Laboratory staff measure out the same volume of acid, solvent or buffer many times a day. Pouring into measuring cylinders is slow, exposes them to the liquid and wastes reagent. They need a manual bottle-top dispenser: a hand pump that stays on the reagent bottle and delivers a preset dose with each stroke. Air must be purged at first use without losing reagent, and the outlet must be closable between uses.

It is supplied on our existing square amber 1 litre bottle: 97 mm across the flats, 115 mm over the corners, rim 223 mm above the bench. The neck is GL45 (45 x 4 thread), with a 30 mm mouth and 24 mm free below the rim. The same pump must serve other GL45 bottles.

We make laboratory liquid-handling ware, 8,000 of these a year. Assembly is by hand, and tooling money covers single-cavity tools only.

| Need | Target or limit |
|---|---|
| Dose | 10 to 100 ml, in steps of 5 ml or finer |
| Full-dose error | 1 ml at most, after a user adjustment of at least ±1 ml |
| Hand force, 100 ml of water in 5 s | 30 N at most |
| Dose setting | holds against a 30 N pull |
| Height in use on this bottle | 600 mm at most (fume cupboard) |
| Outlet centre | at least 65 mm clear of the bottle, whichever way it is aimed |
| Mass without bottle | 700 g at most |
| Bottles emptied | 210 to 280 mm deep from the rim |
| Liquids | water, ethanol, acetone, hydrochloric acid; up to 2.0 g/cm³; no dribble |
| Change between purging and dispensing | 12 N at most, one finger |
| Sterilising | assembled, steam at 121 °C, 20 minutes |
| Works cost | €65 at most, without bottle |

## Design

**What the brief turns into**

The full dose fixes bore area times stroke at 100 ml. A 30 N push sets the liquid pressure, a 30 N pull loads the dose stop, and 121 °C steam moves every fit between plastic and glass. Hydrochloric acid rules out ordinary metals in the liquid path.

**1. Bore against height and hand force**

A piston pump with an adjustable stroke suits a rigid bottle, which cannot be squeezed to fill a measuring chamber. I choose a 37 mm bore: area 1,075 mm², so 0.93 mm per ml and 93 mm for 100 ml.
- A 30 mm bore needs 141 mm. Those extra 48 mm count twice, in the cylinder and in the lift, and take the raised height from 528 to about 625 mm.
- A 45 mm bore raises the force by (45/37)² = 1.48. My estimate of 22 N becomes 33 N.

At 30 N the pressure is 30/1,075 = 0.028 N/mm², or 0.28 bar. I design the pressure side for 0.5 bar.

**2. A piston that seals after steam**

A PTFE-faced piston would grow 37 × 0.00012 × 100 = 0.44 mm at 121 °C, press on the glass and cold-flow. Piston and cylinder are therefore both borosilicate, ground as a pair with 0.02 mm play, and the liquid film seals them. With the piston raised, 50 mm of its ground side is still in the bore. At 0.2 bar, water leaks π × 37 × 0.01³ × 0.02 / (12 × 10⁻⁹ × 50) = 3.9 mm³/s if the piston is centred, about 0.02 ml in a 5 s stroke. The price is that the two are replaced together.

**3. One block for all the passages**

Inlet, outlet, return and vent meet in one PTFE block, 51 mm across. It holds about 73 cm³, or 160 g. In stainless steel it would weigh about 580 g, most of the mass limit, and hydrochloric acid attacks it. PTFE cannot be injection moulded, so the block is turned from rod and drilled.

The cylinder's foot is pressed into the block with 0.24 mm interference. Hot PTFE opens by 40.5 × 0.00012 × 100 = 0.49 mm and lets go, so an FFKM O-ring, squeezed 21% cold and still 11% at 121 °C, does the sealing. A PP jacket round the glass shuts the O-ring's gland and carries the stop loads past the glass.

**4. Sitting on the neck, spout aimed anywhere**

The GL45 collar must turn freely under the block. It is trapped between the block's 51 mm shoulder and a 42 mm PFA ring screwed on from below and pinned. The ring stands 0.2 mm clear of the rim, so the block itself bears on the glass. The spout is aimed with the collar eased, then clamped. The neck has room: the collar reaches 16 mm below the rim, where 24 mm are free, and valve and tubes pass the 30 mm mouth within a 24 mm circle.

**5. Setting the dose**

The sleeve moves with the piston. A stop segment in its slot meets a fixed ring and ends the filling stroke. A plain clamp depends on the user: at friction 0.2, an M3 thread and the knob's face take about 0.4 and 0.9 N mm per newton, so only 80 N mm gives 80/1.3 = 62 N. On both faces of the sleeve's wall that holds 2 × 0.2 × 62 = 25 N. So the segment has six teeth with 45° flanks in a rack, one tooth per 2 ml. At the same clamp force they hold 62 × 1.2/0.8 = 93 N.

For calibration, a fine thread of 1 mm pitch shifts the sleeve against the piston by 1.5 mm each way. An O-ring brakes it and a snap-on cover hides it.

**6. Two check valves**

Both use bought 6 mm alumina balls. The inlet stands upright, so its ball closes by weight. The outlet lies flat and needs a spring: rate 0.16 N/mm, preload 0.9 mm, so 0.14 N on a 14 mm² seat, which opens at 100 mbar. With the piston raised, 152 mm of liquid at 2.0 g/cm³ gives 30 mbar, and about 2 N of moving parts adds 19 mbar. The valve stays shut. The spring is tantalum: hydrochloric acid attacks 316 stainless, and even in a nickel alloy slow corrosion would soon weaken 0.4 mm wire. At full lift the wire carries 8 × 0.38 × 4.8 / (π × 0.4³) = 73 N/mm² in shear, little for drawn tantalum.

**7. Purging back into the bottle**

A PTFE taper plug in a PFA body sends the outflow to the spout or, after a quarter turn, back into the bottle. Two separate taps could both be left shut; here one way is open at each end of the quarter turn. A parallel plug would need wetted O-rings. The 1 in 5 taper takes up wear: sinking 1.5 mm makes up 0.3 mm on diameter.

An O-ring under the head of the plug's screw draws it in with an estimated 57 N. At friction 0.05 the taper resists with 57/(0.0995 + 0.0498) × 0.05 × 6.45 = 123 N mm. The washer adds about 36 N mm. At 19 mm on the lever that is 8 N.

**8. Reach, outwards and down**

The outlet centre lies 134.2 mm from the pump's axis. The FEP spout tube is soft, so a hollow PP arm carries it. Between uses a screw cap on a tether closes its nozzle. Below, an inner tube slides in the filling tube to suit the bottle's depth.

**9. Where the money goes**

Fluoropolymer and ground glass are kept to pieces that touch liquid or its vapour. Grips, guards and nuts are PP. Balls, O-rings, sealing washer, clamp screw and threaded insert are bought.

**Making, at 8,000 a year**

- PP pieces, except the tether: injection moulded, walls near 2 mm, mostly 0.6° draft. A slide forms the sleeve's slot and scale; unscrewing cores form the internal threads of collar, sleeve, piston seat, stop ring, tube nut and cap.
- Plug screw: moulded in glass-filled PP.
- Valve bodies, outlet seat, star and neck ring: moulded in PFA. The plug's taper is bored and the neck ring's thread cut afterwards.
- Nozzle and tube plug: moulded in FEP.
- Block, plug and lock pin: PTFE rod, with stock drill sizes and thread reliefs.
- Cylinder: drawn tube, honed, foot ground. Piston: tube closed in the flame, annealed, ground.
- Tubes: cut from FEP; spout and return tubes bent hot.
- Spring coiled from tantalum wire; tether die-cut from PP and bent hot.
- Bottle: pressed finish, blown body.
- Single-cavity tools suffice: each moulded piece occurs once in a pump, so its tool makes 8,000 shots a year.

**Assembly, by hand**

1. Collar on the block, then neck ring and lock pin.
2. Ball and star into the filling valve; screw it in on its washer.
3. Housing, vent cap, O-ring, cylinder, jacket.
4. Spring, ball, seat and plug into the valve body, then washer, O-ring and screw. Push it into the block and clip it.
5. Nozzle, cap with tether, and nut on the spout tube; screw it on. Slide on the support, then snap on the lever.
6. Segment, pointer and knob into the sleeve; lower it over the jacket; screw on the stop ring.
7. Brake O-ring onto the adjuster, piston into its fingers, seat over them; insert, set the calibration to mid-travel, snap on the cover.
8. Weld the plug to the inner tube and slide it into the filling tube. Push the return tube in and the filling tube on; screw the pump onto the bottle.

**Check against the brief**

| Target | Verdict |
|---|---|
| Dose 10 to 100 ml, steps of 5 ml or finer | Met: 10 to 100 ml in 2 ml steps |
| Full-dose error 1 ml at most, adjustment at least ±1 ml | Adjustment met, ±1.6 ml; error to be tested |
| Hand force, 30 N at most | To be tested; estimate 22 N |
| Setting holds 30 N | Met by calculation: 93 N when lightly clamped |
| Height, 600 mm at most | Met: 532 mm with the stop at the slot's lower end |
| Outlet clearance, at least 65 mm | Met: 134.2 − 57.7 = 76.5 mm over a bottle corner |
| Mass, 700 g at most | Estimate 560 g (block 160, glass 180, the rest 220); to be weighed |
| Bottle depth, 210 to 280 mm | Met: the tip reaches from 183 to about 314 mm below the rim |
| Liquids | Met by choice of materials: the only metal in the liquid is the tantalum spring, which hydrochloric acid leaves alone. No dribble: to be tested; by calculation the outlet valve stays shut |
| Changeover force, 12 N at most, one finger | **Missed for one finger**: the housing must be steadied. Force to be tested; 8 N worked by hand |
| Steam | To be tested, with the volume knob loosened first |
| Cost, €65 at most | Not costed: pieces, bought parts and assembly time have to be added up before release; served by PP dry pieces, bought balls and seals, and moulded valve bodies |

Weak spots, both still open:
- The tight collar holds the spout's aim with an estimated 650 N mm. A 10 N sideways push on the lever, 59.5 mm from the pump's axis, makes 595 N mm, so the user should steady the housing. Otherwise the bottle can tip: 8 N at 284 mm above the bench makes 2,270 N mm, while pump, glass and a litre of water, about 22 N on a foot of 43.5 mm half width, resist with 960 N mm. The spout support needs thumb rests, so that one hand can pinch the lever over either way; their places have to be tried on a nearly empty bottle.
- The PTFE plug beds in, and its screw will need taking up. How often has to be found by cycling and steaming the valve, and the instructions must give the interval.

I have not put the thumb rests into the model below yet, and I will not release it until they are in.

design.py (build123d, millimetres) builds the pieces and their assembly, and ends with product, the parts list, where each made piece names the folder of its shop programs. Its other words: bodies: what moves as one, the first standing still; joins: how the copies of a body hold; joints: a tree, each at 0 in the pose drawn; after: joints that move first; holds_by: the pair that keeps a setting, or hand, or load; stops: copies that meet at the end of a range; springs: their two ends; order: each copy with the way it comes from, and how far; show: about six seconds of the product at work; comes_out: pulls right out; slings: cloth or cord fast to two bodies; yearly: how many are made in a year; spec: the ratings, loads, sizes and flows of such a product; turn: leaves its place by turning. Part 1 of 2:

FILE: design.py
"""Manual bottle-top dispenser, 10 to 100 ml, on a square 1 l bottle. The spout points along +x."""
from math import copysign, cos, pi, radians, sin, sqrt, tan

from build123d import *


CUT = Mode.SUBTRACT
DRAFT = 0.6  # degrees
SLOPE = tan(radians(DRAFT))
WALL = 1.8  # of the mouldings
PLAY = 0.4  # on the diameter, between mouldings
TIGHT = 0.08  # interference where a bead, shoulder or weld holds the piece
GRIP = 0.2  # interference of push fits that seal
FINE = 1  # pitch of the fine threads

# Heights above the bench
RIM_Z = 223
COLLAR_Z, COLLAR_TOP = 207, 232
BLOCK_Z, HOUSING_Z, BLOCK_TOP, HOUSING_TOP = RIM_Z, 232.3, 278, 280
FLOOR_Z, CYLINDER_TOP = 262.5, 408
OUTLET_Z, RETURN_Z, VENT_Z = 254, 243, 256
SLEEVE_Z, SLEEVE_TOP, SEAT_TOP = 283.5, 420, 433

# Bottle; rows are height, half width and fullness (2 is round, 4 a rounded square)
GL45, GL45_PITCH, GL45_BORE = 45, 4, 30  # GL45 neck and cap
GLASS = 3.6  # blown wall
KNURLS, KNURL_PITCH, KNURL_HALF, KNURL_H = 33, 2.9, 43.5, 1.6  # ribs along the mould's pull
HEEL = [(0, 41.5, 4), (2.4, 44.7, 4), (6, 46.7, 4), (12, 47.9, 4), (19, 48.4, 4), (26, 48.5, 4), (34, 48.5, 4)]
PANEL = [(34, 47.8, 4), (121, 47.8, 4)]
SHOULDER = [(121, 48.5, 4), (130, 48.5, 4), (139, 48.5, 3.8), (148, 48.2, 3), (156, 46.3, 2.3), (163, 42, 2), (169, 36, 2),
            (175, 30, 2), (181, 26, 2), (187, 24.7, 2), (192, 24.5, 2)]
BEAD_D, BEAD_Z, BEAD_TOP, STEP_D, STEP_TOP = 59, 190.5, 196.5, 53, 199
LUGS, LUG_W, LUG_PROUD = 4, 4, 1.5
NECK_D, THREAD_Z = 43, 205.5

# Collar and neck ring
COLLAR_D, COLLAR_LIP = 55.6, 3
RIBS, RIB_R, RIB_PROUD, RIB_H = 14, 3.6, 1.5, 16.5
COLLAR_CORE_R, COLLAR_CORE_W, COLLAR_GROOVE_H, COLLAR_POCKET_ARC = 25.9, 1.4, 8.5, 17
NECK_RING_D, NECK_RING_Z, JOURNAL_D = 42, RIM_Z + 0.2, 38.6  # clear of the rim, so that the block bears
PIN_D, PIN_L, PIN_Y, RING_NOTCH_H = 3, 14, 16.8, 1.5

# Valve block
BLOCK_D, LEAD_IN = 51, 0.6
SPIGOT_D, SPIGOT_PITCH, SPIGOT_RELIEF_D, SPIGOT_RELIEF_W = 35, 1.5, 33, 2.5
SOCKET_D, SOCKET_H, SOCKET_GRIP = 40.5, 4.5, 0.24
SEAL_D, SEAL_CORD, GLAND_D, GLAND_H, RELIEF_W = 40, 2.5, 44.7, 3, 2  # the cylinder's O-ring is squeezed 21%, and 11% at 121 C
PASSAGE_D = 5
INLET_D, INLET_CORE, INLET_THREAD_H, INLET_H = 12, 11, 9.5, 12.5
OUTLET_D, OUTLET_X, BORE_D = 12, 9, 4
RETURN_D, RETURN_PORT_X, SIDE_X = 7, 17, 10
RETURN_TUBE_D, RETURN_TUBE_BORE, RETURN_SOCKET_H = 4, 3, 8
VENT_D, VENT_CORE, VENT_THREAD_X, VENT_CORE_X, AIR_D = 8, 7, 18, 15, 3

# Housing and vent cap
HOUSING_D = 56
RAIL_Z, LEDGE_TOP, RAIL_TOP = 238, 240, 265
RAIL_WEB, RAIL_HEAD, RAIL_X = (9.9, 12.2), (7.8, 14.2), (30.4, 32.8)  # at the foot
VENT_HEAD_D, VENT_HEAD_H, VENT_L, VENT_HOLE, COIN_W = 11, 3, 9, 2, 1.5
VENT_X = -HOUSING_D / 2 + (VENT_Z - VENT_HEAD_D / 2 - RAIL_Z) * SLOPE

# Cylinder, jacket and stop ring: bore and stroke give the dose
BORE, CYLINDER_D = 37, 41
MM_PER_ML = 1000 / (pi * BORE**2 / 4)
LEAST_ML, SET_ML, FULL_ML, TICK_ML = 10, 80, 100, 2
JACKET_D, FLANGE_D, FLANGE_H = 45, 51, 2
JACKET_THREAD_D, JACKET_THREAD_Z, JACKET_Z, JACKET_TOP = 46, 395, 270.3, CYLINDER_TOP + 0.3
JACKET_WAIST_Z = (JACKET_Z + JACKET_TOP) / 2
STOP_RING_D, STOP_LIP, NOTCHES, NOTCH_W, RATCHET_H = 53, 3, 4, 4, 0.4
GLASS_LEAD = (0.35, 1.2)  # ground on the cylinder's foot and the piston's top: deep, long

# Piston and adjuster
PISTON_D, PISTON_WALL, PISTON_TOP = BORE - 0.02, 2.4, 429  # ground to suit its cylinder
WAIST_DOWN, WAIST_R, WAIST_DEEP = 9, 2, 0.4
ADJUSTER_D, ADJUSTER_GRIP, ADJUSTER_FLANGE_D, FINGERS, FINGER_GAP = 42, 12, 43.8, 12, 2
HEX_AF, HEX_BOSS_D, HEX_BOSS_H = 8, 13, 5
TRIM = 1.5  # calibration, each way
BRAKE_D, BRAKE_CORD, BRAKE_SQUEEZE, BRAKE_GROOVE_W = 41, 2, 0.3, 2.6
ADJUSTER_STOP = BRAKE_GROOVE_W + 1

# Sleeve, piston seat and cover
SLEEVE_D, SLEEVE_FOOT_D, SLEEVE_WALL, SLEEVE_TURN = 61, 57, 2.3, 57
SHIELD_Z, SHIELD_R, SHIELD_FADE_Z = 286.5, 27.8, 400
SLOT_W, SLOT_Z, SLOT_TOP = 5, 291.5, 402.5
ZERO_Z = 403  # where 0 ml would lie on the scale
TICK_X, TICK_LONG, TICK_HALF, TICK_SHORT, TICK_W, TICK_DEEP = 7.2, 14.5, 6.5, 3, 0.5, 0.3
SEAT_THREAD_D, SEAT_THREAD_H = 58, 7.5
SEAT_FLARE = [(SLEEVE_D / 2, 0), (30.9, 4), (31.9, 8), (32.4, 11), (32.6, SEAT_TOP - SLEEVE_TOP)]
SEAT_WEB, SEAT_MOUTH_D, HUB_DOWN, HUB_H = 2.2, 61, 3, PISTON_TOP - ADJUSTER_STOP - TRIM - SLEEVE_TOP
BRAKE_H, BRAKE_WALL, PRY_W, PRY_H = 12, 1.6, 8, 1
COVER_D, COVER_H, COVER_SKIRT, BARB = 64.6, 2.2, 4.5, 0.4

# Volume lock
POINTER_R, POINTER_TIP, POINTER_T = 7.5, 8.6, 2
KNOB_D, KNOB_TOP_D, KNOB_H, KNOB_FLUTES, FLUTE_R = 13.5, 9.5, 15, 12, 1.1
SEGMENT_W, SEGMENT_H, SEGMENT_T, SEGMENT_UP, SEGMENT_DOWN, KEY_H = 16, 12, 3.3, 4.5, 7, 1.8
KEY_D, DOWEL_D, DOWEL_H = SLOT_W - PLAY / 4, 2.4, 1.1
RACK_PITCH, RACK_DEEP, RACK_ARC, SEGMENT_TEETH = TICK_ML * MM_PER_ML, 0.4, 38, range(-3, 3)  # one tooth a tick
TOOTH = [(-0.2, -0.85), (RACK_DEEP, -0.25), (RACK_DEEP, 0.25), (-0.2, 0.85)]
KEY = Plane((0, KEY_D / 2 - SEGMENT_DOWN, 0))
SCREW_D, SCREW_L, SCREW_AF, SCREW_HEAD, SCREW_PITCH = 3, 12, 5.5, 2, 0.5  # ISO 4017 M3x12
INSERT_D, INSERT_L = 4, 6
KNOB_Z = ZERO_Z - SET_ML * MM_PER_ML - POINTER_R
STOP_Z = ZERO_Z - POINTER_R + SEGMENT_UP

# Ball valves
BALL_D, CHAMBER_D, SEAT_MOUTH = 6, 8, 6.5
BALL_RISE = BALL_D / sqrt(2)  # centre above the apex of the outlet's 90 degree seat
FILL_SEAT = radians(30)  # half angle of the inlet's seat
FILL_RISE = BALL_D / 2 / sin(FILL_SEAT)
WASHER_D, WASHER_BORE, WASHER_T = 10, 6, 1  # DIN 7603 A
FILL_TOP = BLOCK_Z + INLET_H - WASHER_T
FILL_NOSE, FILL_THREAD, FILL_HEX, FILL_CONE, FILL_L = 3, 9, 6, 2.5, 32  # from the top down
FILL_AF, FILL_BORE, FILL_APEX, FILL_LEAD, INLET_LIFT = 13, 4.5, 21.5, 3.5, 2
STAR_FIN, STAR_H = 1.2, FILL_APEX - FILL_RISE - BALL_D / 2 - INLET_LIFT
SEAT_FLANGE_D, SEAT_FLANGE, SEAT_L = 11.2, 1.5, 6
CHAMBER_X, POCKET_D, POCKET_X = 26.5, 6, 29.5
SPRING_D, SPRING_WIRE, SPRING_COILS, SPRING_PRELOAD, OUTLET_LIFT = 5.2, 0.4, 14, 0.9, 1.5
OUTLET_BALL_X = OUTLET_X + SEAT_L - SEAT_MOUTH / 2 + BALL_RISE
SPRING_X = OUTLET_BALL_X + sqrt(BALL_D**2 - (SPRING_D - 2 * SPRING_WIRE) ** 2) / 2

# Recirculation valve
PLUG_X, BARREL_Z, BARREL_TOP = 40.5, 238, 264
PLUG_D, PLUG_TAPER, BARREL_WALL = 10, 0.2, 2  # taper 1 in 5, as on PTFE stopcocks
PLUG_GRIP, TAKE_UP = 0.04, 1.5  # drawn in so tight by 57 N; it may sink so far as it beds in
PLUG_Z, PLUG_TOP, STEM_D, PLUG_FLAT, FLAT_Z = 236.5, 263.3, 10, 3.5, 271
KEY_FLAT, KEY_FLAT_Z = 4.2, BARREL_Z + TAKE_UP + 0.3
STUD_D, STUD_PITCH, STUD_GRIP, STUD_CORE, TAP_H, TAP_DRILL, DRILL_H = 5, 0.8, 8.5, 1.8, 11.3, 4.2, 12.6
KEY_WASHER_D, KEY_WASHER_T, CHANNEL_W = 14.6, 1.5, 4
LAND_STEP, LAND_LEAD, LAND_L, PRISE_H = 0.5, 1.6, 3, 0.8  # each spigot seals on a land, a step under its shank
OUTLET_LAND_X, RETURN_LAND_X = (x + LAND_LEAD + LAND_L for x in (OUTLET_X + SEAT_FLANGE, RETURN_PORT_X + 0.5))
RETURN_BORE = 3.5
CLIP_NECK_D, CLIP_X, CLIP_T, CLIP_W, CLIP_DOWN = 9, 28.5, 2, 19.4, 6
NIPPLE_D, NIPPLE_X, NOSE_L, NOSE_D, TUBE_X = 12, 62, 3.5, 8.5, 52
ORING_D, ORING_CORD, ORING_SQUEEZE, BUTTON_D, BUTTON_H = 10, 2.5, 0.45, 14.4, 2.2
BUTTON_RIM, BUTTON_SLOT, BUTTON_SLOT_H = 0.4, 8, 1.3
NUT_D, NUT_X, NUT_END, NUT_FLUTES, NUT_FLUTE_R, NUT_FLUTE_DEEP = 25, 55, 67.5, 12, 3, 0.6

# Lever; plans are x, half width and corner radius
LEVER_Z, LEVER_H, LEVER_TIP_H, LEVER_HEEL_X, LEVER_PLINTH = 271.6, 16, 5.5, 5, 1.5
LEVER_FOOT = [(-8.5, 10.5, 6), (1, 10.5, 6), (6, 4.8, 3), (24, 3.4, 2.5)]
LEVER_BASE = [(-8.7, 10.7, 6.2), (1.1, 10.7, 6.2), (6.1, 5, 3), (9, 4.8, 0.5)]
LEVER_CROWN = [(-6.5, 8, 4.5), (0.5, 8, 4.5), (5, 4.2, 3), (23.4, 2.9, 2.1)]
LEVER_SLOT, LEVER_POCKET, LEVER_POCKETS = (7, 22, 3.4), (5, 1.8), [(-6.3, 12), (7.3, 8)]  # from, to, width; length, width; place, depth
PEG_R, PEG_H, PEG_ARC, LEVER_SWING = 8, 3.6, (180, 230), 90
STEM_GROOVE_D, STEM_GROOVE_W, STEM_HEAD, STEM_RAMP = 9.1, 3, 1.6, 0.6  # the head's underside is a 40 degree ramp
CATCH_W, CATCH_L, CATCH_ROOT, CATCH_SLIT = 4.4, 1.8, 2, 1
STEM_TOP, STEM_FIT_D = LEVER_Z + LEVER_H - WALL, STEM_D + TIGHT
CATCH_H = LEVER_H - WALL - STEM_HEAD - STEM_RAMP - 0.9  # with the gap under the lever, this slack lets the plug sink

# Spout; rows of the support are lower edge (x, z), crown (x, z), half width and corner radius
TUBE_D, TUBE_BEND, REACH, TUBE_END = 6.5, 17, 134.2, 216
ARM = [(20, 238, 20, 271, 17, 5), (30, 237.4, 30, 271, 17, 5), (40, 237.2, 40, 271, 17, 5.5),
       (50, 238.2, 50, 271.2, 16.8, 7), (60, 240.5, 60, 273, 16.1, 12), (70, 244.5, 70, 269.5, 15, 11),
       (80, 247.5, 80, 266.9, 12, 9.5), (90, 249.8, 90, 264.8, 9.3, 7.5), (100, 250.8, 101, 262.7, 7.5, 6),
       (109, 251, 112, 261, 6.5, 5.2), (116.5, 250.3, 123, 260, 6.5, 5.2), (122.5, 246.5, 132.5, 254.3, 6.4, 5.1),
       (126.5, 240.3, 138.6, 245.5, 6.6, 5.3), (128.3, 232.5, 140.6, 234.7, 6.8, 5.6), (129, 223.5, 141.4, 223.5, 7.1, 5.9)]
ARM_LEAN = 0.6  # of each flank, from edge to crown
WINDOW_X, WINDOW_Z, WINDOW_R, WINDOW_CORNER = 118, 237.5, 18, 2.5
HOOK_X, RAIL_PLAY = 28.2, 0.1
CRADLE_X, LIP_GAP, LIP_L = 120, 5.4, 3

# Nozzle, closure cap and tether
NOZZLE_D, NOZZLE_TOP, NOZZLE_Z, TIP_D, TIP_BORE = 9, 220, 203, 5, 3.2
TIP_THREAD_D, TIP_PITCH, TIP_THREAD_Z, TIP_THREAD_TOP = 7.5, 1.5, 211, 214.5
CAP_Z, CAP_TOP, CAP_FLANGE_D, CAP_FLANGE_H, CAP_MOUTH_D = 201, 221.3, 16, 2.5, 10.5
CAP_GROOVE_D, CAP_GROOVE_H, CAP_BEAD_D, CAP_BEAD_H = 13.4, 1.4, 14.4, 2.4
CAP_BODY, CAP_CREST = [(3.1, 0), (4.6, 6), (5.6, 14)], [(3.4, 0), (5.1, 6), (6.2, 14.6)]
CAP_RIBS, CAP_RIB_W = 10, 1.7
TETHER_T, TETHER_W, TETHER_BEND, TETHER_ANGLE, TETHER_X = 1, 3, 20, 60, 76
EYE_D, EYE_HOLE, RING_D, RING_HOLE = 18.2, 12, 20, 13.7
GUSSET = [(3, 8.4), (17, TETHER_W / 2)]  # from the eye's centre, half width
TETHER_Z = CAP_TOP - CAP_FLANGE_H - (CAP_GROOVE_H + TETHER_T) / 2  # underside at the cap

# Tubes in the bottle
DIP_D, DIP_WALL, DIP_Z, DIP_BARB = 9, 1, 60, 0.7
SLIDE_D, SLIDE_BORE, SLIDE_Z, SLIDE_L, SLIDE_SLANT = 6, 5, 10, 155, 25
SLIDE_PLUG_H, SLIDE_PLUG_LAND, SLIDE_SPIGOT_D, SLIDE_SPIGOT_L, SLIDE_PLUG_BORE = 6, 3, SLIDE_BORE + GRIP, 5, 3.7
RETURN_L, RETURN_STRAIGHT, RETURN_X, RETURN_BEND, RETURN_ANGLE = 72, 15, 6.9, 12, 15  # set in, to pass an 18 mm mouth
DIP_BORE = DIP_D - 2 * DIP_WALL
DIP_TOP = FILL_TOP - FILL_NOSE - FILL_THREAD - FILL_HEX - FILL_CONE

UP = (Align.CENTER, Align.CENTER, Align.MIN)


def section(*points):
    """A half section to revolve about z, from corners (radius, height)."""
    with BuildSketch(Plane.XZ) as half:
        Polygon(*points, align=None)
    return half.sketch


def rod(d, start, end, plane=Plane.XY, d_end=None, mode=Mode.ADD):
    """A cylinder or cone along the plane's normal."""
    with Locations(plane.offset(start)):
        if d_end is None:
            return Cylinder(d / 2, end - start, align=UP, mode=mode)
        return Cone(d / 2, d_end / 2, end - start, align=UP, mode=mode)


def across(z):
    """The plane of a hole along x at that height."""
    return Plane((0, 0, z), x_dir=(0, 1, 0), z_dir=(1, 0, 0))


def o_ring(d, cord):
    return Torus((d + cord) / 2, cord / 2)


def tube(d, bore, length):
    with BuildPart() as piece:
        rod(d, 0, length)
        rod(bore, 0, length, mode=CUT)
    return piece.part


def sector(r, start, end):
    with BuildSketch() as pie:
        with BuildLine():
            arc = CenterArc((0, 0), r, start, end - start)
            Polyline(arc @ 1, (0, 0), arc @ 0)
        make_face()
    return pie.sketch


def bottle_outline(half, fullness, inset=0):
    """A rounded square with its corners on the axes, or the line that far inside it."""
    points = []
    for k in range(32):
        way = cos(k * pi / 16), sin(k * pi / 16)
        normal = Vector(*(copysign(abs(v) ** (fullness - 1), v) for v in way)).normalized()
        points.append(Vector(way) * half / sum(abs(v) ** fullness for v in way) ** (1 / fullness) - normal * inset)
    return Rot(0, 0, 45) * Wire([Edge.make_spline(points, periodic=True, parameters=list(range(33)))])


def bottle_loft(rows, wall=0):
    """The glass through these rows, or the room a wall further in."""
    wires = []
    for before, (z, half, fullness), after in zip(rows[:1] + rows, rows, rows[1:] + rows[-1:]):
        lean = Vector(after[0] - before[0], before[1] - after[1]).normalized() if before[0] < z < after[0] else Vector(1, 0)
        wires.append(Pos(0, 0, z - wall * lean.Y) * bottle_outline(half, fullness, wall * lean.X))
    return Solid.make_loft(wires)


def bottle_outside():
    with BuildPart() as glass:
        add([bottle_loft(rows) for rows in (HEEL, PANEL, SHOULDER)])
        with BuildSketch(Plane.XZ) as neck:
            Polygon((0, BEAD_Z), (BEAD_D / 2, BEAD_Z), (BEAD_D / 2, BEAD_TOP), (STEP_D / 2, BEAD_TOP), (STEP_D / 2, STEP_TOP), (NECK_D / 2, STEP_TOP),
                    (NECK_D / 2, THREAD_Z - 1), (GL45 / 2, THREAD_Z), (GL45 / 2, RIM_Z), (0, RIM_Z), align=None)
            fillet(neck.vertices().group_by(Axis.X)[-1], 2.6)
            fillet(neck.vertices().sort_by_distance((STEP_D / 2, STEP_TOP, 0))[0], 1.5)
        revolve(axis=Axis.Z)
        # Lugs for a cap's tamper ring, and the knurl of the standing ring
        with BuildSketch(Plane.XY.offset(BEAD_TOP - 1)):
            with PolarLocations(STEP_D / 2, LUGS):
                Rectangle(2 * LUG_PROUD, LUG_W)
        extrude(amount=STEP_TOP - BEAD_TOP)
        with BuildSketch():
            with GridLocations(0, KNURL_PITCH, 1, KNURLS):
                Rectangle(4 * KNURL_HALF, KNURL_PITCH / 2)
            add(Face(bottle_outline(KNURL_HALF, 4)), mode=Mode.INTERSECT)
        extrude(amount=KNURL_H)
    return glass.part


def make_bottle():
    under, bore = SHOULDER[-2][1] - GLASS, GL45_BORE / 2
    low, high = PANEL[0][0] - GLASS / 2, PANEL[1][0] + GLASS / 2
    heel = [(GLASS, HEEL[1][1] - 1, 4), *HEEL[2:-1], (low, *HEEL[-1][1:])]
    panel, shoulder = [(z, *PANEL[0][1:]) for z in (low, high)], [(high, *SHOULDER[0][1:]), *SHOULDER[1:-1]]
    with BuildPart() as bottle:
        add(bottle_outside())
        add([bottle_loft(rows, GLASS) for rows in (heel, panel, shoulder)], mode=CUT)
        # The pressed finish runs out into the blown wall
        revolve(section((0, SHOULDER[-2][0] - 1), (under - 0.1, SHOULDER[-2][0] - 1), (under - 0.1, BEAD_Z), (bore + 2, STEP_TOP - 2), (bore, THREAD_Z - 2),
                        (bore, RIM_Z), (0, RIM_Z)), Axis.Z, mode=CUT)
    return bottle.part


def make_collar():
    h = COLLAR_TOP - COLLAR_Z
    with BuildPart() as collar:
        rod(COLLAR_D, 0, h, d_end=COLLAR_D - 2 * h * SLOPE)
        with BuildPart(mode=Mode.PRIVATE) as rib:
            with BuildSketch(Plane.XZ):
                with BuildLine():
                    flank = Polyline((0, RIB_H + RIB_R), (0, 0), (RIB_R + RIB_H * SLOPE, 0), (RIB_R, RIB_H))
                    RadiusArc(flank @ 1, flank @ 0, -RIB_R)
                make_face()
            revolve(axis=Axis.Z)
        with PolarLocations(COLLAR_D / 2 + RIB_PROUD - RIB_R, RIBS):
            add(rib.part.rotate(Axis.Z, 180))
        rod(GL45, 0, h - COLLAR_LIP, mode=CUT)  # GL45 cap thread
        fillet(collar.edges(Select.LAST).sort_by(Axis.Z)[-1], 1)
        rod(JOURNAL_D + PLAY, 0, h, mode=CUT)
        # A groove from above keeps the wall thin, and drains through the pockets behind the ribs
        r, w, floor = COLLAR_CORE_R, COLLAR_CORE_W / 2, h - COLLAR_GROOVE_H
        revolve(section((r - w - 0.2, h), (r + w - 0.2, h), (r + w - 0.3, floor), (r - w - 0.1, floor)), Axis.Z, mode=CUT)
        with BuildSketch():
            for k in range(RIBS):
                SlotArc(CenterArc((0, 0), r, 360 * k / RIBS - COLLAR_POCKET_ARC / 2, COLLAR_POCKET_ARC, mode=Mode.PRIVATE), COLLAR_CORE_W)
        extrude(amount=floor + 0.1, taper=DRAFT, mode=CUT)
    return collar.part


def make_neck_ring(bore=SPIGOT_D):
    """The block's flange, screwed on through the collar and pinned: by it the collar draws the block onto the rim."""
    flange, h = COLLAR_TOP - COLLAR_LIP - NECK_RING_Z, HOUSING_Z - NECK_RING_Z
    with BuildPart() as ring:
        rod(NECK_RING_D, 0, flange, d_end=NECK_RING_D - 2 * flange * SLOPE)
        rod(JOURNAL_D, flange, h, d_end=JOURNAL_D - 0.1)
        rod(bore, 0, h, mode=CUT)
        Box(NECK_RING_D, NOTCH_W, RING_NOTCH_H, align=UP, mode=CUT)  # for a face spanner
        rod(PIN_D, 0, h, Plane((0, PIN_Y, 0)), mode=CUT)
    return ring.part


def make_pin():
    with BuildPart() as pin:
        rod(PIN_D, 0, PIN_L)
    return pin.part


def from_side(z, to_x):
    """Mouth and depth of a hole in the block's flank that ends at to_x."""
    side = copysign(1, to_x)
    return Plane((side * BLOCK_D / 2, 0, z - BLOCK_Z), z_dir=(-side, 0, 0)), BLOCK_D / 2 - abs(to_x)


def from_below(x, to_z, y=0):
    return Plane((x, y, 0)), to_z - BLOCK_Z


# Holes of the block, from the side and from below: diameter, mouth, depth
PASSAGES = [(RETURN_TUBE_BORE, *from_below(SIDE_X, RETURN_Z + BORE_D / 2)), (BORE_D, *from_below(-SIDE_X, VENT_Z + BORE_D / 2)),
            (BORE_D, *from_side(OUTLET_Z, 0)), (RETURN_BORE, *from_side(RETURN_Z, SIDE_X)), (AIR_D, *from_side(VENT_Z, -SIDE_X)),
            (PIN_D - GRIP, *from_below(0, BLOCK_Z + PIN_L + 1, PIN_Y))]
PORTS = [(OUTLET_D, *from_side(OUTLET_Z, OUTLET_LAND_X)), (OUTLET_D - LAND_STEP, *from_side(OUTLET_Z, OUTLET_X)),
         (RETURN_D, *from_side(RETURN_Z, RETURN_LAND_X)), (RETURN_D - LAND_STEP, *from_side(RETURN_Z, RETURN_PORT_X))]
VENT_PORT = (VENT_CORE, *from_side(VENT_Z, -VENT_CORE_X))
RETURN_SOCKET = (RETURN_TUBE_D - GRIP, *from_below(SIDE_X, BLOCK_Z + RETURN_SOCKET_H))


def make_block():
    shoulder, floor, top = (z - BLOCK_Z for z in (HOUSING_Z, FLOOR_Z, BLOCK_TOP))
    gland = floor + SOCKET_H
    with BuildPart() as block:
        rod(SPIGOT_D, 0, shoulder - SPIGOT_RELIEF_W)
        rod(SPIGOT_RELIEF_D, shoulder - SPIGOT_RELIEF_W, shoulder)
        rod(BLOCK_D, shoulder, top)
        ends = block.edges().sort_by(Axis.Z)
        chamfer([ends[0], ends[-1]], LEAD_IN)
        # Seats of cylinder, O-ring and jacket
        rod(SOCKET_D, floor, top, mode=CUT)
        rod(SOCKET_D, gland - LEAD_IN, gland, d_end=SOCKET_D + LEAD_IN, mode=CUT)
        rod(GLAND_D, gland, top, mode=CUT)
        rod(JACKET_THREAD_D, gland + GLAND_H, top, mode=CUT)
        # Inlet
        rod(INLET_D, 0, INLET_THREAD_H, mode=CUT)
        rod(INLET_CORE, 0, INLET_H, mode=CUT)
        rod(PASSAGE_D, 0, floor, mode=CUT)
        # Outlet, return, vent and lock pin, each ending in the drill's point
        for d, mouth, depth in (*PASSAGES, *PORTS, VENT_PORT, RETURN_SOCKET):
            rod(d, -1, depth, mouth, mode=CUT)
            rod(d, depth, depth + 0.3 * d, mouth, 0, CUT)
        rod(RETURN_SOCKET[0] + 2 * LEAD_IN, 0, LEAD_IN, RETURN_SOCKET[1], RETURN_SOCKET[0], CUT)
        rod(VENT_D, -BLOCK_D, -VENT_THREAD_X, across(VENT_Z - BLOCK_Z), mode=CUT)
    return block.part


def make_housing():
    h, lip, widest = HOUSING_TOP - HOUSING_Z, BLOCK_TOP - HOUSING_Z, RAIL_Z - HOUSING_Z
    r, inside = HOUSING_D / 2, BLOCK_D / 2 + 0.1
    with BuildPart() as housing:
        # Two T-rails take the clip between them and the spout support outside, which stands on their ledges
        with BuildSketch(Plane.XY.offset(widest)):
            with Locations((inside - 4, RAIL_WEB[0])):
                Rectangle(RAIL_X[1] - inside + 4, RAIL_WEB[1] - RAIL_WEB[0], align=Align.MIN)
            with Locations((RAIL_X[0], RAIL_HEAD[0])):
                Rectangle(RAIL_X[1] - RAIL_X[0], RAIL_HEAD[1] - RAIL_HEAD[0], align=Align.MIN)
        extrude(amount=RAIL_TOP - RAIL_Z, taper=DRAFT)
        with BuildSketch(Plane.XY.offset(widest)):
            with Locations((inside - 4, sum(RAIL_WEB) / 2)):
                Rectangle(sum(RAIL_X) / 2 - inside + 4, RAIL_HEAD[1] - sum(RAIL_WEB) / 2, align=Align.MIN)
        extrude(amount=LEDGE_TOP - RAIL_Z, taper=DRAFT)
        mirror(about=Plane.XZ)
        revolve(section((0, 0), (r - widest * SLOPE, 0), (r, widest), (r - (h - widest) * SLOPE, h), (0, h)), Axis.Z)
        fillet(housing.edges().group_by(Axis.Z)[-1], 0.8)
        rod(2 * (inside + lip * SLOPE), 0, lip, d_end=2 * inside, mode=CUT)
        rod(JACKET_THREAD_D + PLAY, 0, h, mode=CUT)
        for d, z, way in ((OUTLET_D, OUTLET_Z, 1), (RETURN_D, RETURN_Z, 1), (VENT_D, VENT_Z, -1)):
            rod(d + PLAY, min(0, way * HOUSING_D), max(0, way * HOUSING_D), across(z - HOUSING_Z), mode=CUT)
    return housing.part


def make_vent_cap():
    with BuildPart() as cap:
        rod(VENT_HEAD_D, 0, VENT_HEAD_H, d_end=VENT_HEAD_D - 0.4)
        fillet(cap.edges().sort_by(Axis.Z)[-1], 0.8)
        rod(VENT_D, -VENT_L, 0)
        rod(VENT_HOLE, -VENT_L, VENT_HEAD_H, mode=CUT)
        rod(BORE_D + 0.2, -VENT_L, -0.5, d_end=BORE_D, mode=CUT)
        with Locations((0, 0, VENT_HEAD_H / 2)):
            Box(COIN_W, VENT_D, VENT_HEAD_H, align=UP, mode=CUT)
    return cap.part


def cylinder_foot():
    """The ground land that takes the socket and the O-ring, from below."""
    r = (SOCKET_D + SOCKET_GRIP) / 2
    return [(r - GLASS_LEAD[0], 0), (r, GLASS_LEAD[1]), (r, SOCKET_H + GLAND_H + 1)]


def make_cylinder():
    h, foot = CYLINDER_TOP - FLOOR_Z, cylinder_foot()
    with BuildPart() as cylinder:
        revolve(section((BORE / 2, 0), *foot, (CYLINDER_D / 2, foot[-1][1]), (CYLINDER_D / 2, h), (BORE / 2, h)), Axis.Z)
    return cylinder.part


def make_jacket():
    """Its origin lies in the flange's face, on the housing. Its foot shuts the O-ring's gland, and its waist steadies the glass."""
    foot, waist, start, top = (z - HOUSING_TOP for z in (JACKET_Z, JACKET_WAIST_Z, JACKET_THREAD_Z, JACKET_TOP))
    r, crest, bore = JACKET_D / 2, JACKET_THREAD_D / 2, (CYLINDER_D + PLAY) / 2
    mouth = bore + (top - waist) * tan(radians(0.5))
    with BuildPart(mode=Mode.PRIVATE) as tooth:
        with BuildSketch(Plane.YZ.offset(mouth + 0.2)):
            half = (NOTCH_W - PLAY) / 2
            Polygon((-half, top), (half, top), (-half, top + RATCHET_H), align=None)
        extrude(amount=crest - mouth - 0.5)
    with BuildPart() as jacket:
        revolve(section((mouth, foot), (crest, foot), (crest, 0), (FLANGE_D / 2, 0), (FLANGE_D / 2, FLANGE_H), (r, FLANGE_H + 1.5),
                        (r, start - 1), (crest, start), (crest, top), (mouth, top), (bore, waist)), Axis.Z)
        # Ratchet teeth click into the stop ring's notches
        with PolarLocations(0, NOTCHES):
            add(tooth.part)
    return jacket.part


def make_stop_ring():
    """A cap nut, seated and locked on the jacket's end: it keeps the glass in, and its underside ends the filling stroke."""
    ceiling = JACKET_TOP - STOP_Z
    h = ceiling + STOP_LIP
    with BuildPart() as ring:
        rod(STOP_RING_D, 0, h, d_end=STOP_RING_D - 2 * h * SLOPE)
        rod(JACKET_THREAD_D, 0, ceiling, mode=CUT)
        rod(BORE + 1, 0, h, mode=CUT)
        # Notches for the spanner and the ratchet
        with BuildSketch(Plane.XY.offset(ceiling - 0.5)):
            with PolarLocations(STOP_RING_D / 2, NOTCHES):
                Rectangle(STOP_RING_D / 2, NOTCH_W)
        extrude(amount=STOP_LIP + 1, taper=-DRAFT, mode=CUT)
    return ring.part


def waist(top):
    """The ring that forms the round groove under the piston's top, and the adjuster's bead."""
    with BuildPart() as ring:
        with Locations((0, 0, top - WAIST_DOWN)):
            Torus(PISTON_D / 2 - WAIST_DEEP + WAIST_R, WAIST_R)
    return ring.part


def make_piston():
    r, h = PISTON_D / 2, PISTON_TOP - FLOOR_Z
    with BuildPart() as piston:
        with BuildSketch(Plane.XZ) as half:
            Polygon((0, 0), (r, 0), (r, h - GLASS_LEAD[1]), (r - GLASS_LEAD[0], h), (r - PISTON_WALL, h), (r - PISTON_WALL, PISTON_WALL), (0, PISTON_WALL), align=None)
            fillet([corner for corner in half.vertices() if corner.X > 0 and corner.Y <= PISTON_WALL], PISTON_WALL)
        revolve(axis=Axis.Z)
        add(waist(h), mode=CUT)
    return piston.part


def make_adjuster():
    """A collet, with its origin on the piston's top. Its fingers snap into the piston's groove; then the seat's hub locks them."""
    plate = SEAT_TOP - PISTON_TOP - TRIM
    with BuildPart(mode=Mode.PRIVATE) as bore:
        rod(PISTON_D + 2 * ADJUSTER_GRIP * SLOPE, -ADJUSTER_GRIP, 0, d_end=PISTON_D)
        add(waist(0), mode=CUT)
    with BuildPart() as adjuster:
        rod(ADJUSTER_D, -ADJUSTER_GRIP, -ADJUSTER_STOP)
        rod(ADJUSTER_FLANGE_D, -ADJUSTER_STOP, -BRAKE_GROOVE_W)
        rod(BRAKE_D, -BRAKE_GROOVE_W, 0)
        add(bore.part, mode=CUT)
        with BuildSketch():
            with PolarLocations(ADJUSTER_D / 2, FINGERS, 180 / FINGERS):
                Rectangle(ADJUSTER_D / 4, FINGER_GAP)
        extrude(amount=-ADJUSTER_GRIP, taper=-DRAFT, mode=CUT)
        rod(ADJUSTER_FLANGE_D, 0, plate)
        rod(HEX_BOSS_D - 2 * HEX_BOSS_H * SLOPE, -HEX_BOSS_H, 0, d_end=HEX_BOSS_D)
        with BuildSketch(Plane.XY.offset(plate)):
            RegularPolygon((HEX_AF + 0.3) / 2, 6, major_radius=False)  # for an 8 mm hexagon key
        extrude(amount=-plate - HEX_BOSS_H, taper=DRAFT, mode=CUT)
    return adjuster.part


def barb(r, foot):
    """The cover's snap bead, from above."""
    return [(r, foot + 2.2), (r + BARB, foot + 2), (r + BARB, foot + 1.2), (r - 0.1, foot)]


def make_seat():
    """An O-ring on the adjuster rubs in the bore above the thread and keeps the calibration."""
    h, mouth, hub, r = SEAT_TOP - SLEEVE_TOP, SEAT_MOUTH_D / 2, ADJUSTER_D / 2, SEAT_THREAD_D / 2
    groove, brake = h - COVER_SKIRT, BRAKE_D / 2 + BRAKE_CORD - BRAKE_SQUEEZE
    with BuildPart() as seat:
        with BuildSketch(Plane.XZ):
            with BuildLine():
                Spline(*SEAT_FLARE)
                Polyline(SEAT_FLARE[-1], (mouth + 0.1, h), *barb(mouth, groove), (r - 0.5, SEAT_WEB + 1), (r - 1, SEAT_WEB), (brake + BRAKE_WALL + 0.1, SEAT_WEB),
                         (brake + BRAKE_WALL, BRAKE_H), (brake + 0.4, BRAKE_H), (brake, BRAKE_H - 0.7), (brake, HUB_H), (hub, HUB_H),
                         (hub, -HUB_DOWN), (hub + WALL, -HUB_DOWN), (hub + WALL + 0.1, 0), (r - 2.2, 0), (r - 2, -SEAT_THREAD_H), (r, -SEAT_THREAD_H), (r, 0), SEAT_FLARE[0])
            make_face()
        revolve(axis=Axis.Z)
        # Notch for prising off the cover
        with Locations((0, mouth, h - PRY_H)):
            Box(PRY_W, PRY_W, PRY_H, align=UP, mode=CUT)
    return seat.part


def make_cover():
    r, skirt = SEAT_MOUTH_D / 2, -COVER_SKIRT
    with BuildPart() as cover:
        rod(COVER_D, 0, COVER_H, d_end=COVER_D - 0.2)
        fillet(cover.edges().sort_by(Axis.Z)[-1], 1.8)
        revolve(section((r, 0), *barb(r, skirt), (r - 1.3, skirt), (r - 1.4, -0.5), (r - 1.9, 0)), Axis.Z)
    return cover.part


def shield_r(z):
    """Outer radius of the sleeve's raised front at that height above the bench."""
    return SLEEVE_D / 2 - (SLEEVE_TOP - z) * SLOPE


def slot():
    with BuildPart() as room:
        with BuildSketch(Plane.XZ):
            with Locations((0, (SLOT_Z + SLOT_TOP) / 2 - SLEEVE_Z)):
                SlotOverall(SLOT_TOP - SLOT_Z, SLOT_W, rotation=90)
        extrude(amount=SLEEVE_D)
    return room.part


def make_sleeve():
    """The slot faces -y; behind its edges lies the rack for the stop segment."""
    h, fade, low, high = SLEEVE_TOP - SLEEVE_Z, SHIELD_FADE_Z - SLEEVE_Z, 2 * shield_r(SLEEVE_Z), SLEEVE_D
    with BuildPart(mode=Mode.PRIVATE) as relief:
        revolve(section((SLEEVE_FOOT_D / 2, 0), (high, 0), (high, fade), (shield_r(SHIELD_FADE_Z), fade)), Axis.Z)
        with BuildSketch(Plane.XZ):
            with Locations((0, SHIELD_Z - SLEEVE_Z + SHIELD_R)):
                Circle(SHIELD_R)
                Polygon((-SHIELD_R, 0), (SHIELD_R, 0), (SHIELD_R + h * SLOPE, h), (-SHIELD_R - h * SLOPE, h), align=None)
        extrude(amount=high, mode=CUT)
    with BuildPart(mode=Mode.PRIVATE) as ticks:
        with BuildSketch(Plane.XZ):
            for ml in range(LEAST_ML, FULL_ML + 1, TICK_ML):
                length = TICK_LONG if ml % 20 == 0 or ml == LEAST_ML else TICK_HALF if ml % 10 == 0 else TICK_SHORT
                with Locations((-TICK_X, ZERO_Z - SLEEVE_Z - ml * MM_PER_ML)):
                    Rectangle(length, TICK_W, align=(Align.MAX, Align.CENTER))
        extrude(amount=high)
        rod(low - 2 * TICK_DEEP, 0, h, d_end=high - 2 * TICK_DEEP, mode=CUT)
    with BuildPart() as sleeve:
        rod(low, 0, h, d_end=high)
        add(relief.part, mode=CUT)
        fillet(sleeve.edges().sort_by(Axis.Z)[0], 0.6)
        rod(low - 2 * SLEEVE_WALL, 0, h, d_end=high - 2 * SLEEVE_WALL, mode=CUT)
        rod(SEAT_THREAD_D, h - SEAT_THREAD_H - 0.5, h, mode=CUT)
        with BuildSketch(Plane.XZ.rotated((0, 0, -90 - RACK_ARC / 2))):
            heights = [KNOB_Z + k * RACK_PITCH for k in range(round((SLOT_Z - KNOB_Z) / RACK_PITCH), round((SLOT_TOP - KNOB_Z) / RACK_PITCH))]
            with Locations([(shield_r(z) - SLEEVE_WALL, z - SLEEVE_Z) for z in heights]):
                Polygon(*TOOTH, align=None)
        revolve(axis=Axis.Z, revolution_arc=RACK_ARC, mode=CUT)
        add([slot(), ticks.part], mode=CUT)
    return sleeve.part


# The lock's pieces have z along the screw, outward from the sleeve's outer face, and y up the slot.
def saddle(r, z):
    """The plane of a cylinder along the slot, of radius r, whose crest lies at z."""
    return Plane((0, 0, z - r), x_dir=(1, 0, 0), z_dir=(0, 1, 0))


def make_segment():
    r, back = shield_r(SLOT_Z) - SLEEVE_WALL, -SLEEVE_WALL - SEGMENT_T
    with BuildPart(mode=Mode.PRIVATE) as face:
        rod(2 * r, -SEGMENT_W, SEGMENT_W)
        with BuildSketch(Plane.XZ):
            with Locations([(r, k * RACK_PITCH) for k in SEGMENT_TEETH]):
                Polygon(*TOOTH, align=None)
        revolve(axis=Axis.Z)
    with BuildPart() as segment:
        with BuildSketch(Plane.XY.offset(back)):
            with Locations((0, SEGMENT_UP)):
                RectangleRounded(SEGMENT_W, SEGMENT_H, 1, align=(Align.CENTER, Align.MAX))
        extrude(amount=SEGMENT_T + 1, taper=DRAFT)
        add(saddle(r, -SLEEVE_WALL) * face.part, mode=Mode.INTERSECT)
        # A key runs in the slot, and its dowel carries the pointer
        rod(KEY_D, back, KEY_H - SLEEVE_WALL, KEY)
        rod(DOWEL_D, back, DOWEL_H, KEY)
        with BuildSketch(Plane.XY.offset(back)):
            RegularPolygon((SCREW_AF - TIGHT) / 2, 6, major_radius=False)
        extrude(amount=SCREW_HEAD, mode=CUT)
        rod(SCREW_D + PLAY, back, 0, mode=CUT)
    return segment.part


def make_pointer():
    r = SLEEVE_D / 2
    with BuildPart() as pointer:
        with BuildSketch(Plane.XY.offset(POINTER_T)):
            Circle(POINTER_R)
            Polygon((0, 0), (0, POINTER_R), (-POINTER_TIP, POINTER_R), (-POINTER_TIP, POINTER_R - 0.5), (-POINTER_R, POINTER_R - 2.5), (-POINTER_R, 0), align=None)
        extrude(amount=-2 * POINTER_T)
        rod(2 * r, -r, r, saddle(r, 0), mode=CUT)
        rod(KEY_D, -KEY_H, 1, Plane((0, SEGMENT_UP, 0)))
        rod(DOWEL_D + PLAY / 4, -1, DOWEL_H + 0.2, KEY, mode=CUT)
        rod(SCREW_D + PLAY, -KEY_H, POINTER_T, mode=CUT)
    return pointer.part


def make_knob():
    with BuildPart() as knob:
        rod(KNOB_D, 0, KNOB_H, d_end=KNOB_TOP_D)
        fillet(knob.edges().sort_by(Axis.Z)[-1], 0.6)
        for k in range(KNOB_FLUTES):
            flute = Plane((KNOB_D / 2 + 0.2, 0, 0), x_dir=(0, 1, 0), z_dir=((KNOB_TOP_D - KNOB_D) / 2 + 0.7, 0, KNOB_H))
            rod(2 * FLUTE_R, 2, 2 * KNOB_H, Plane(Rot(0, 0, 360 * k / KNOB_FLUTES) * flute.location), mode=CUT)
        rod(INSERT_D + 0.04, 0, INSERT_L + 0.5, d_end=INSERT_D - 0.1, mode=CUT)
        rod(SCREW_D + 0.6, 0, KNOB_H - 2.5, d_end=SCREW_D + 0.2, mode=CUT)
    return knob.part


def make_screw():
    with BuildPart() as screw:
        with BuildSketch():
            RegularPolygon(SCREW_AF / 2, 6, major_radius=False)
        extrude(amount=SCREW_HEAD)
        rod(SCREW_D, -SCREW_L, 0)
    return screw.part


def make_insert():
    with BuildPart() as insert:
        rod(INSERT_D, -INSERT_L, 0)
        rod(SCREW_D, -INSERT_L, 0, mode=CUT)
    return insert.part


def guide_ribs(plane, start, end):
    """Four ribs that centre a ball in its chamber."""
    with BuildSketch(plane.offset(start)) as ribs:
        with PolarLocations((BALL_D + PLAY) / 2, 4):
            Rectangle(STAR_FIN, STAR_FIN, align=(Align.MIN, Align.CENTER))
    return extrude(ribs.sketch, end - start, taper=DRAFT)


def make_filling_valve():
    """Its origin lies in the top face, under the washer."""
    hexagon = -FILL_NOSE - FILL_THREAD - FILL_HEX
    with BuildPart() as valve:
        rod(WASHER_D + 0.5, -FILL_NOSE, 0)
        rod(INLET_D, hexagon, -FILL_NOSE)
        with BuildSketch(Plane.XY.offset(hexagon)):
            RegularPolygon(FILL_AF / 2, 6, major_radius=False)
        extrude(amount=FILL_HEX, taper=DRAFT)
        rod(DIP_D, hexagon - FILL_CONE, hexagon, d_end=INLET_D)
        rod(DIP_BORE + GRIP, FILL_LEAD - FILL_L, hexagon)
        rod(DIP_BORE - 0.6, -FILL_L, FILL_LEAD - FILL_L, d_end=DIP_BORE + DIP_BARB)
        r, bore, rise = CHAMBER_D / 2 - (FILL_APEX - FILL_RISE) * SLOPE, FILL_BORE / 2, 1 / tan(FILL_SEAT)
        revolve(section((0, 0), (CHAMBER_D / 2, 0), (r, r * rise - FILL_APEX), (bore, bore * rise - FILL_APEX), (bore + 0.15, -FILL_L), (0, -FILL_L)), Axis.Z, mode=CUT)
        guide_ribs(Plane.XY, BALL_D / 2 * rise - FILL_APEX, -STAR_H)
    return valve.part


def make_star():
    """Four fins that catch the inlet ball and let the liquid by."""
    with BuildPart() as star:
        with BuildSketch():
            Rectangle(2 * CHAMBER_D, STAR_FIN)
            Rectangle(STAR_FIN, 2 * CHAMBER_D)
        extrude(amount=-STAR_H, taper=DRAFT)
        rod(CHAMBER_D + TIGHT - 2 * STAR_H * SLOPE, -STAR_H, 0, d_end=CHAMBER_D + TIGHT, mode=Mode.INTERSECT)
    return star.part


def make_sliding_tube():
    """Cut at a slant, so that the bottle's floor cannot shut it."""
    with BuildPart() as inner:
        rod(SLIDE_D, -SLIDE_D, SLIDE_L)
        rod(SLIDE_BORE, -SLIDE_D, SLIDE_L, mode=CUT)
        split(bisect_by=Plane.XY.rotated((0, -SLIDE_SLANT, 0)))
    return inner.part


def make_tube_plug():
    """Its origin lies on the sliding tube's top end; its land seals and grips in the filling tube."""
    land, spigot, bore = (DIP_BORE + GRIP) / 2, SLIDE_SPIGOT_D / 2, SLIDE_PLUG_BORE / 2
    with BuildPart() as plug:
        revolve(section((bore, -SLIDE_SPIGOT_L), (spigot - 0.2, -SLIDE_SPIGOT_L), (spigot, 1 - SLIDE_SPIGOT_L), (spigot, 0), (land, 0), (land, SLIDE_PLUG_LAND),
                        (land - 0.3, SLIDE_PLUG_H), (bore + 0.2, SLIDE_PLUG_H)), Axis.Z)
    return plug.part


def make_return_tube():
    """Its origin lies at its top end. Under the filling valve it is set in beside the filling tube."""
    step = RETURN_X - SIDE_X
    with BuildPart() as back:
        with BuildLine(Plane.XZ):
            FilletPolyline((0, 0), (0, -RETURN_STRAIGHT), (step, step / tan(radians(RETURN_ANGLE)) - RETURN_STRAIGHT), (step, -RETURN_L), radius=RETURN_BEND)
        with BuildSketch():
            Circle(RETURN_TUBE_D / 2)
            Circle(RETURN_TUBE_BORE / 2, mode=CUT)
        sweep()
    return back.part


def make_outlet_seat():
    with BuildPart() as seat:
        rod(SEAT_FLANGE_D, 0, SEAT_FLANGE)
        rod(CHAMBER_D + GRIP, 0, SEAT_L - 1)
        rod(CHAMBER_D + GRIP, SEAT_L - 1, SEAT_L, d_end=CHAMBER_D - PLAY)
        rod(BORE_D, 0, SEAT_L, mode=CUT)
        rod(BORE_D, SEAT_L - (SEAT_MOUTH - BORE_D) / 2, SEAT_L, d_end=SEAT_MOUTH, mode=CUT)
    return seat.part


def plug_d(z):
    """Diameter of the taper at that height above the bench."""
    return PLUG_D + (z - PLUG_Z) * PLUG_TAPER


def barrel_d(z):
    return plug_d(z) - PLUG_GRIP


def make_valve_body(stock=0):
    """Its origin lies on the pump's axis, at the outlet's height. As moulded, the taper has stock for boring."""
    barrel, main, back = Plane((PLUG_X, 0, -OUTLET_Z)), across(0), across(RETURN_Z - OUTLET_Z)
    mouth, groove, nose = OUTLET_X + SEAT_FLANGE, CLIP_X - 0.05, NIPPLE_X + NOSE_L
    with BuildPart() as body:
        rod(plug_d(BARREL_Z) + 2 * BARREL_WALL, BARREL_Z, BARREL_TOP, barrel, plug_d(BARREL_TOP) + 2 * BARREL_WALL)
        # Outlet and return spigots, and the clip's neck
        for d, step, end, plane in ((OUTLET_D, OUTLET_LAND_X, groove, main), (RETURN_D, RETURN_LAND_X, PLUG_X, back)):
            land = d - LAND_STEP + GRIP
            rod(land - 0.7, step - LAND_L - LAND_LEAD, step - LAND_L, plane, land)
            rod(land, step - LAND_L, step, plane)
            rod(land, step, step + 0.5, plane, d)
            rod(d, step + 0.5, end, plane)
        rod(CLIP_NECK_D, groove, PLUG_X, main)
        # Nipple, whose nose the nut closes on the tube
        rod(CLIP_NECK_D + 1.5, PLUG_X, TUBE_X, main)
        rod(NIPPLE_D, TUBE_X, NIPPLE_X, main)
        rod(NIPPLE_D - 1.5, NIPPLE_X, nose, main, NOSE_D)
        # Passages
        rod(barrel_d(BARREL_Z) - stock, BARREL_Z, BARREL_TOP, barrel, barrel_d(BARREL_TOP) - stock, CUT)
        rod(CHAMBER_D, mouth, OUTLET_X + SEAT_L, main, mode=CUT)
        rod(CHAMBER_D, OUTLET_X + SEAT_L, CHAMBER_X, main, CHAMBER_D - 0.3, CUT)
        guide_ribs(main, CHAMBER_X, OUTLET_X + SEAT_L + 0.5)
        rod(POCKET_D, mouth, POCKET_X, main, mode=CUT)
        rod(BORE_D + 0.2, POCKET_X, PLUG_X, main, BORE_D - 0.1, CUT)
        rod(BORE_D, PLUG_X, TUBE_X, main, BORE_D + 0.3, CUT)
        rod(TUBE_D - 0.3, TUBE_X, nose, main, TUBE_D - 0.05, CUT)
        rod(TUBE_D - 0.1, nose - 1, nose, main, TUBE_D + PLAY, CUT)
        rod(RETURN_BORE + 0.5, RETURN_PORT_X, PLUG_X, back, RETURN_BORE, CUT)
        # Notches for prising out the seat
        with Locations((mouth, 0, 0)):
            Box(2 * PRISE_H, NOTCH_W, OUTLET_D, mode=CUT)
    return body.part

def make_clip():
    """A fork, lying flat, with its origin on the spigot's axis."""
    top = RAIL_TOP + 2 - OUTLET_Z
    with BuildPart() as clip:
        with BuildSketch():
            with Locations((0, (top - CLIP_DOWN) / 2)):
                RectangleRounded(CLIP_W, top + CLIP_DOWN, 1.5)
            Circle(CLIP_NECK_D / 2, mode=CUT)
            Rectangle(CLIP_NECK_D, CLIP_DOWN, align=(Align.CENTER, Align.MAX), mode=CUT)
            with Locations((0, top - 3.5)):
                SlotOverall(8, 2.5, mode=CUT)  # for prising it up
        extrude(amount=CLIP_T)
    return clip.part


def make_plug():
    """Its origin lies at the small end of the taper."""
    shoulder, top = PLUG_TOP - PLUG_Z, STEM_TOP - PLUG_Z
    head = top - STEM_HEAD
    with BuildPart() as plug:
        rod(PLUG_D, 0, shoulder, d_end=plug_d(PLUG_TOP))
        rod(STEM_FIT_D, shoulder, head - STEM_RAMP - STEM_GROOVE_W)
        rod(STEM_GROOVE_D, shoulder, head)
        rod(STEM_GROOVE_D, head - STEM_RAMP, head, d_end=STEM_FIT_D)
        rod(STEM_FIT_D, head, top)
        chamfer(plug.edges().sort_by(Axis.Z)[-1], LEAD_IN)
        rod(STUD_D, 0, TAP_H, mode=CUT)
        rod(TAP_DRILL, 0, DRILL_H, mode=CUT)
        rod(TAP_DRILL, DRILL_H, DRILL_H + 0.3 * TAP_DRILL, d_end=0, mode=CUT)
        rod(BORE_D, -PLUG_D, PLUG_D, across(OUTLET_Z - PLUG_Z), mode=CUT)
        # The washer's flat never faces the return port
        with Locations((KEY_FLAT, 0, 0)):
            Box(PLUG_D, 2 * PLUG_D, KEY_FLAT_Z - PLUG_Z, align=(Align.MIN, Align.CENTER, Align.MIN), mode=CUT)
        # The lever's flat, and the channel that joins outlet and return when the lever stands sideways
        with BuildSketch(Plane.XZ.offset(PLUG_FLAT)):
            with Locations((0, top)):
                Rectangle(2 * PLUG_D, 2 * (STEM_TOP - FLAT_Z))
            with Locations((0, (OUTLET_Z + RETURN_Z) / 2 - PLUG_Z)):
                SlotCenterToCenter(OUTLET_Z - RETURN_Z, CHANNEL_W, rotation=90)
        extrude(amount=PLUG_D, mode=CUT)
    return plug.part


def flatted(d, flat):
    """A round with its flat toward -y."""
    with BuildSketch() as shape:
        Circle(d / 2)
        with Locations((0, -flat)):
            Rectangle(d, d, align=(Align.CENTER, Align.MAX), mode=CUT)
    return shape.sketch


def make_key_washer():
    """Turns with the plug, so that the lever cannot undo the screw."""
    with BuildPart() as washer:
        rod(KEY_WASHER_D, 0, KEY_WASHER_T)
        extrude(Rot(0, 0, 90) * flatted(plug_d(BARREL_Z + TAKE_UP) + PLAY / 2, KEY_FLAT + PLAY / 4), KEY_WASHER_T, mode=CUT)
    return washer.part


KEY_WASHER_Z = BARREL_Z - KEY_WASHER_T
BUTTON_Z = KEY_WASHER_Z - ORING_CORD + ORING_SQUEEZE  # the face under the O-ring
STUD_L = PLUG_Z + STUD_GRIP - BUTTON_Z


def make_plug_screw():
    """A good half turn past touching, it squeezes the O-ring that draws the taper tight. Its rim keeps the ring in."""
    r = BUTTON_D / 2
    with BuildPart() as screw:
        revolve(section((0, -BUTTON_H), (r - 0.2, -BUTTON_H), (r, BUTTON_RIM), (r - 0.3, BUTTON_RIM), (r - 0.9, 0), (0, 0)), Axis.Z)
        fillet(screw.edges().sort_by(Axis.Z)[0], 1.3)
        rod(STUD_D, 0, STUD_L)
        rod(STUD_CORE - 0.3, -BUTTON_H, STUD_L, d_end=STUD_CORE, mode=CUT)
        with Locations((0, 0, -BUTTON_H)):
            Box(BUTTON_SLOT, COIN_W + 0.3, BUTTON_SLOT_H, align=UP, mode=CUT)  # for a screwdriver
    return screw.part


def lever_plan(corners, z):
    with BuildSketch(Plane.XY.offset(z)) as plan:
        points = [(x, -y, r) for x, y, r in corners] + corners[::-1]
        Polygon(*[p[:2] for p in points], align=None)
        for x, y, r in points:
            fillet(plan.vertices().sort_by_distance((x, y, 0))[0], r)
    return plan.sketch


def lever_slits(reach):
    """The cut, from the back, that frees the catch's finger on three sides."""
    with BuildPart() as slits:
        with BuildSketch(Plane.YZ.offset(-PLUG_FLAT)):
            with Locations((0, CATCH_ROOT)):
                Rectangle(CATCH_W + 2 * CATCH_SLIT, LEVER_H - WALL - CATCH_ROOT, align=(Align.CENTER, Align.MIN))
                Rectangle(CATCH_W, CATCH_H - CATCH_ROOT, align=(Align.CENTER, Align.MIN), mode=CUT)
        extrude(amount=-reach)
    return slits.part
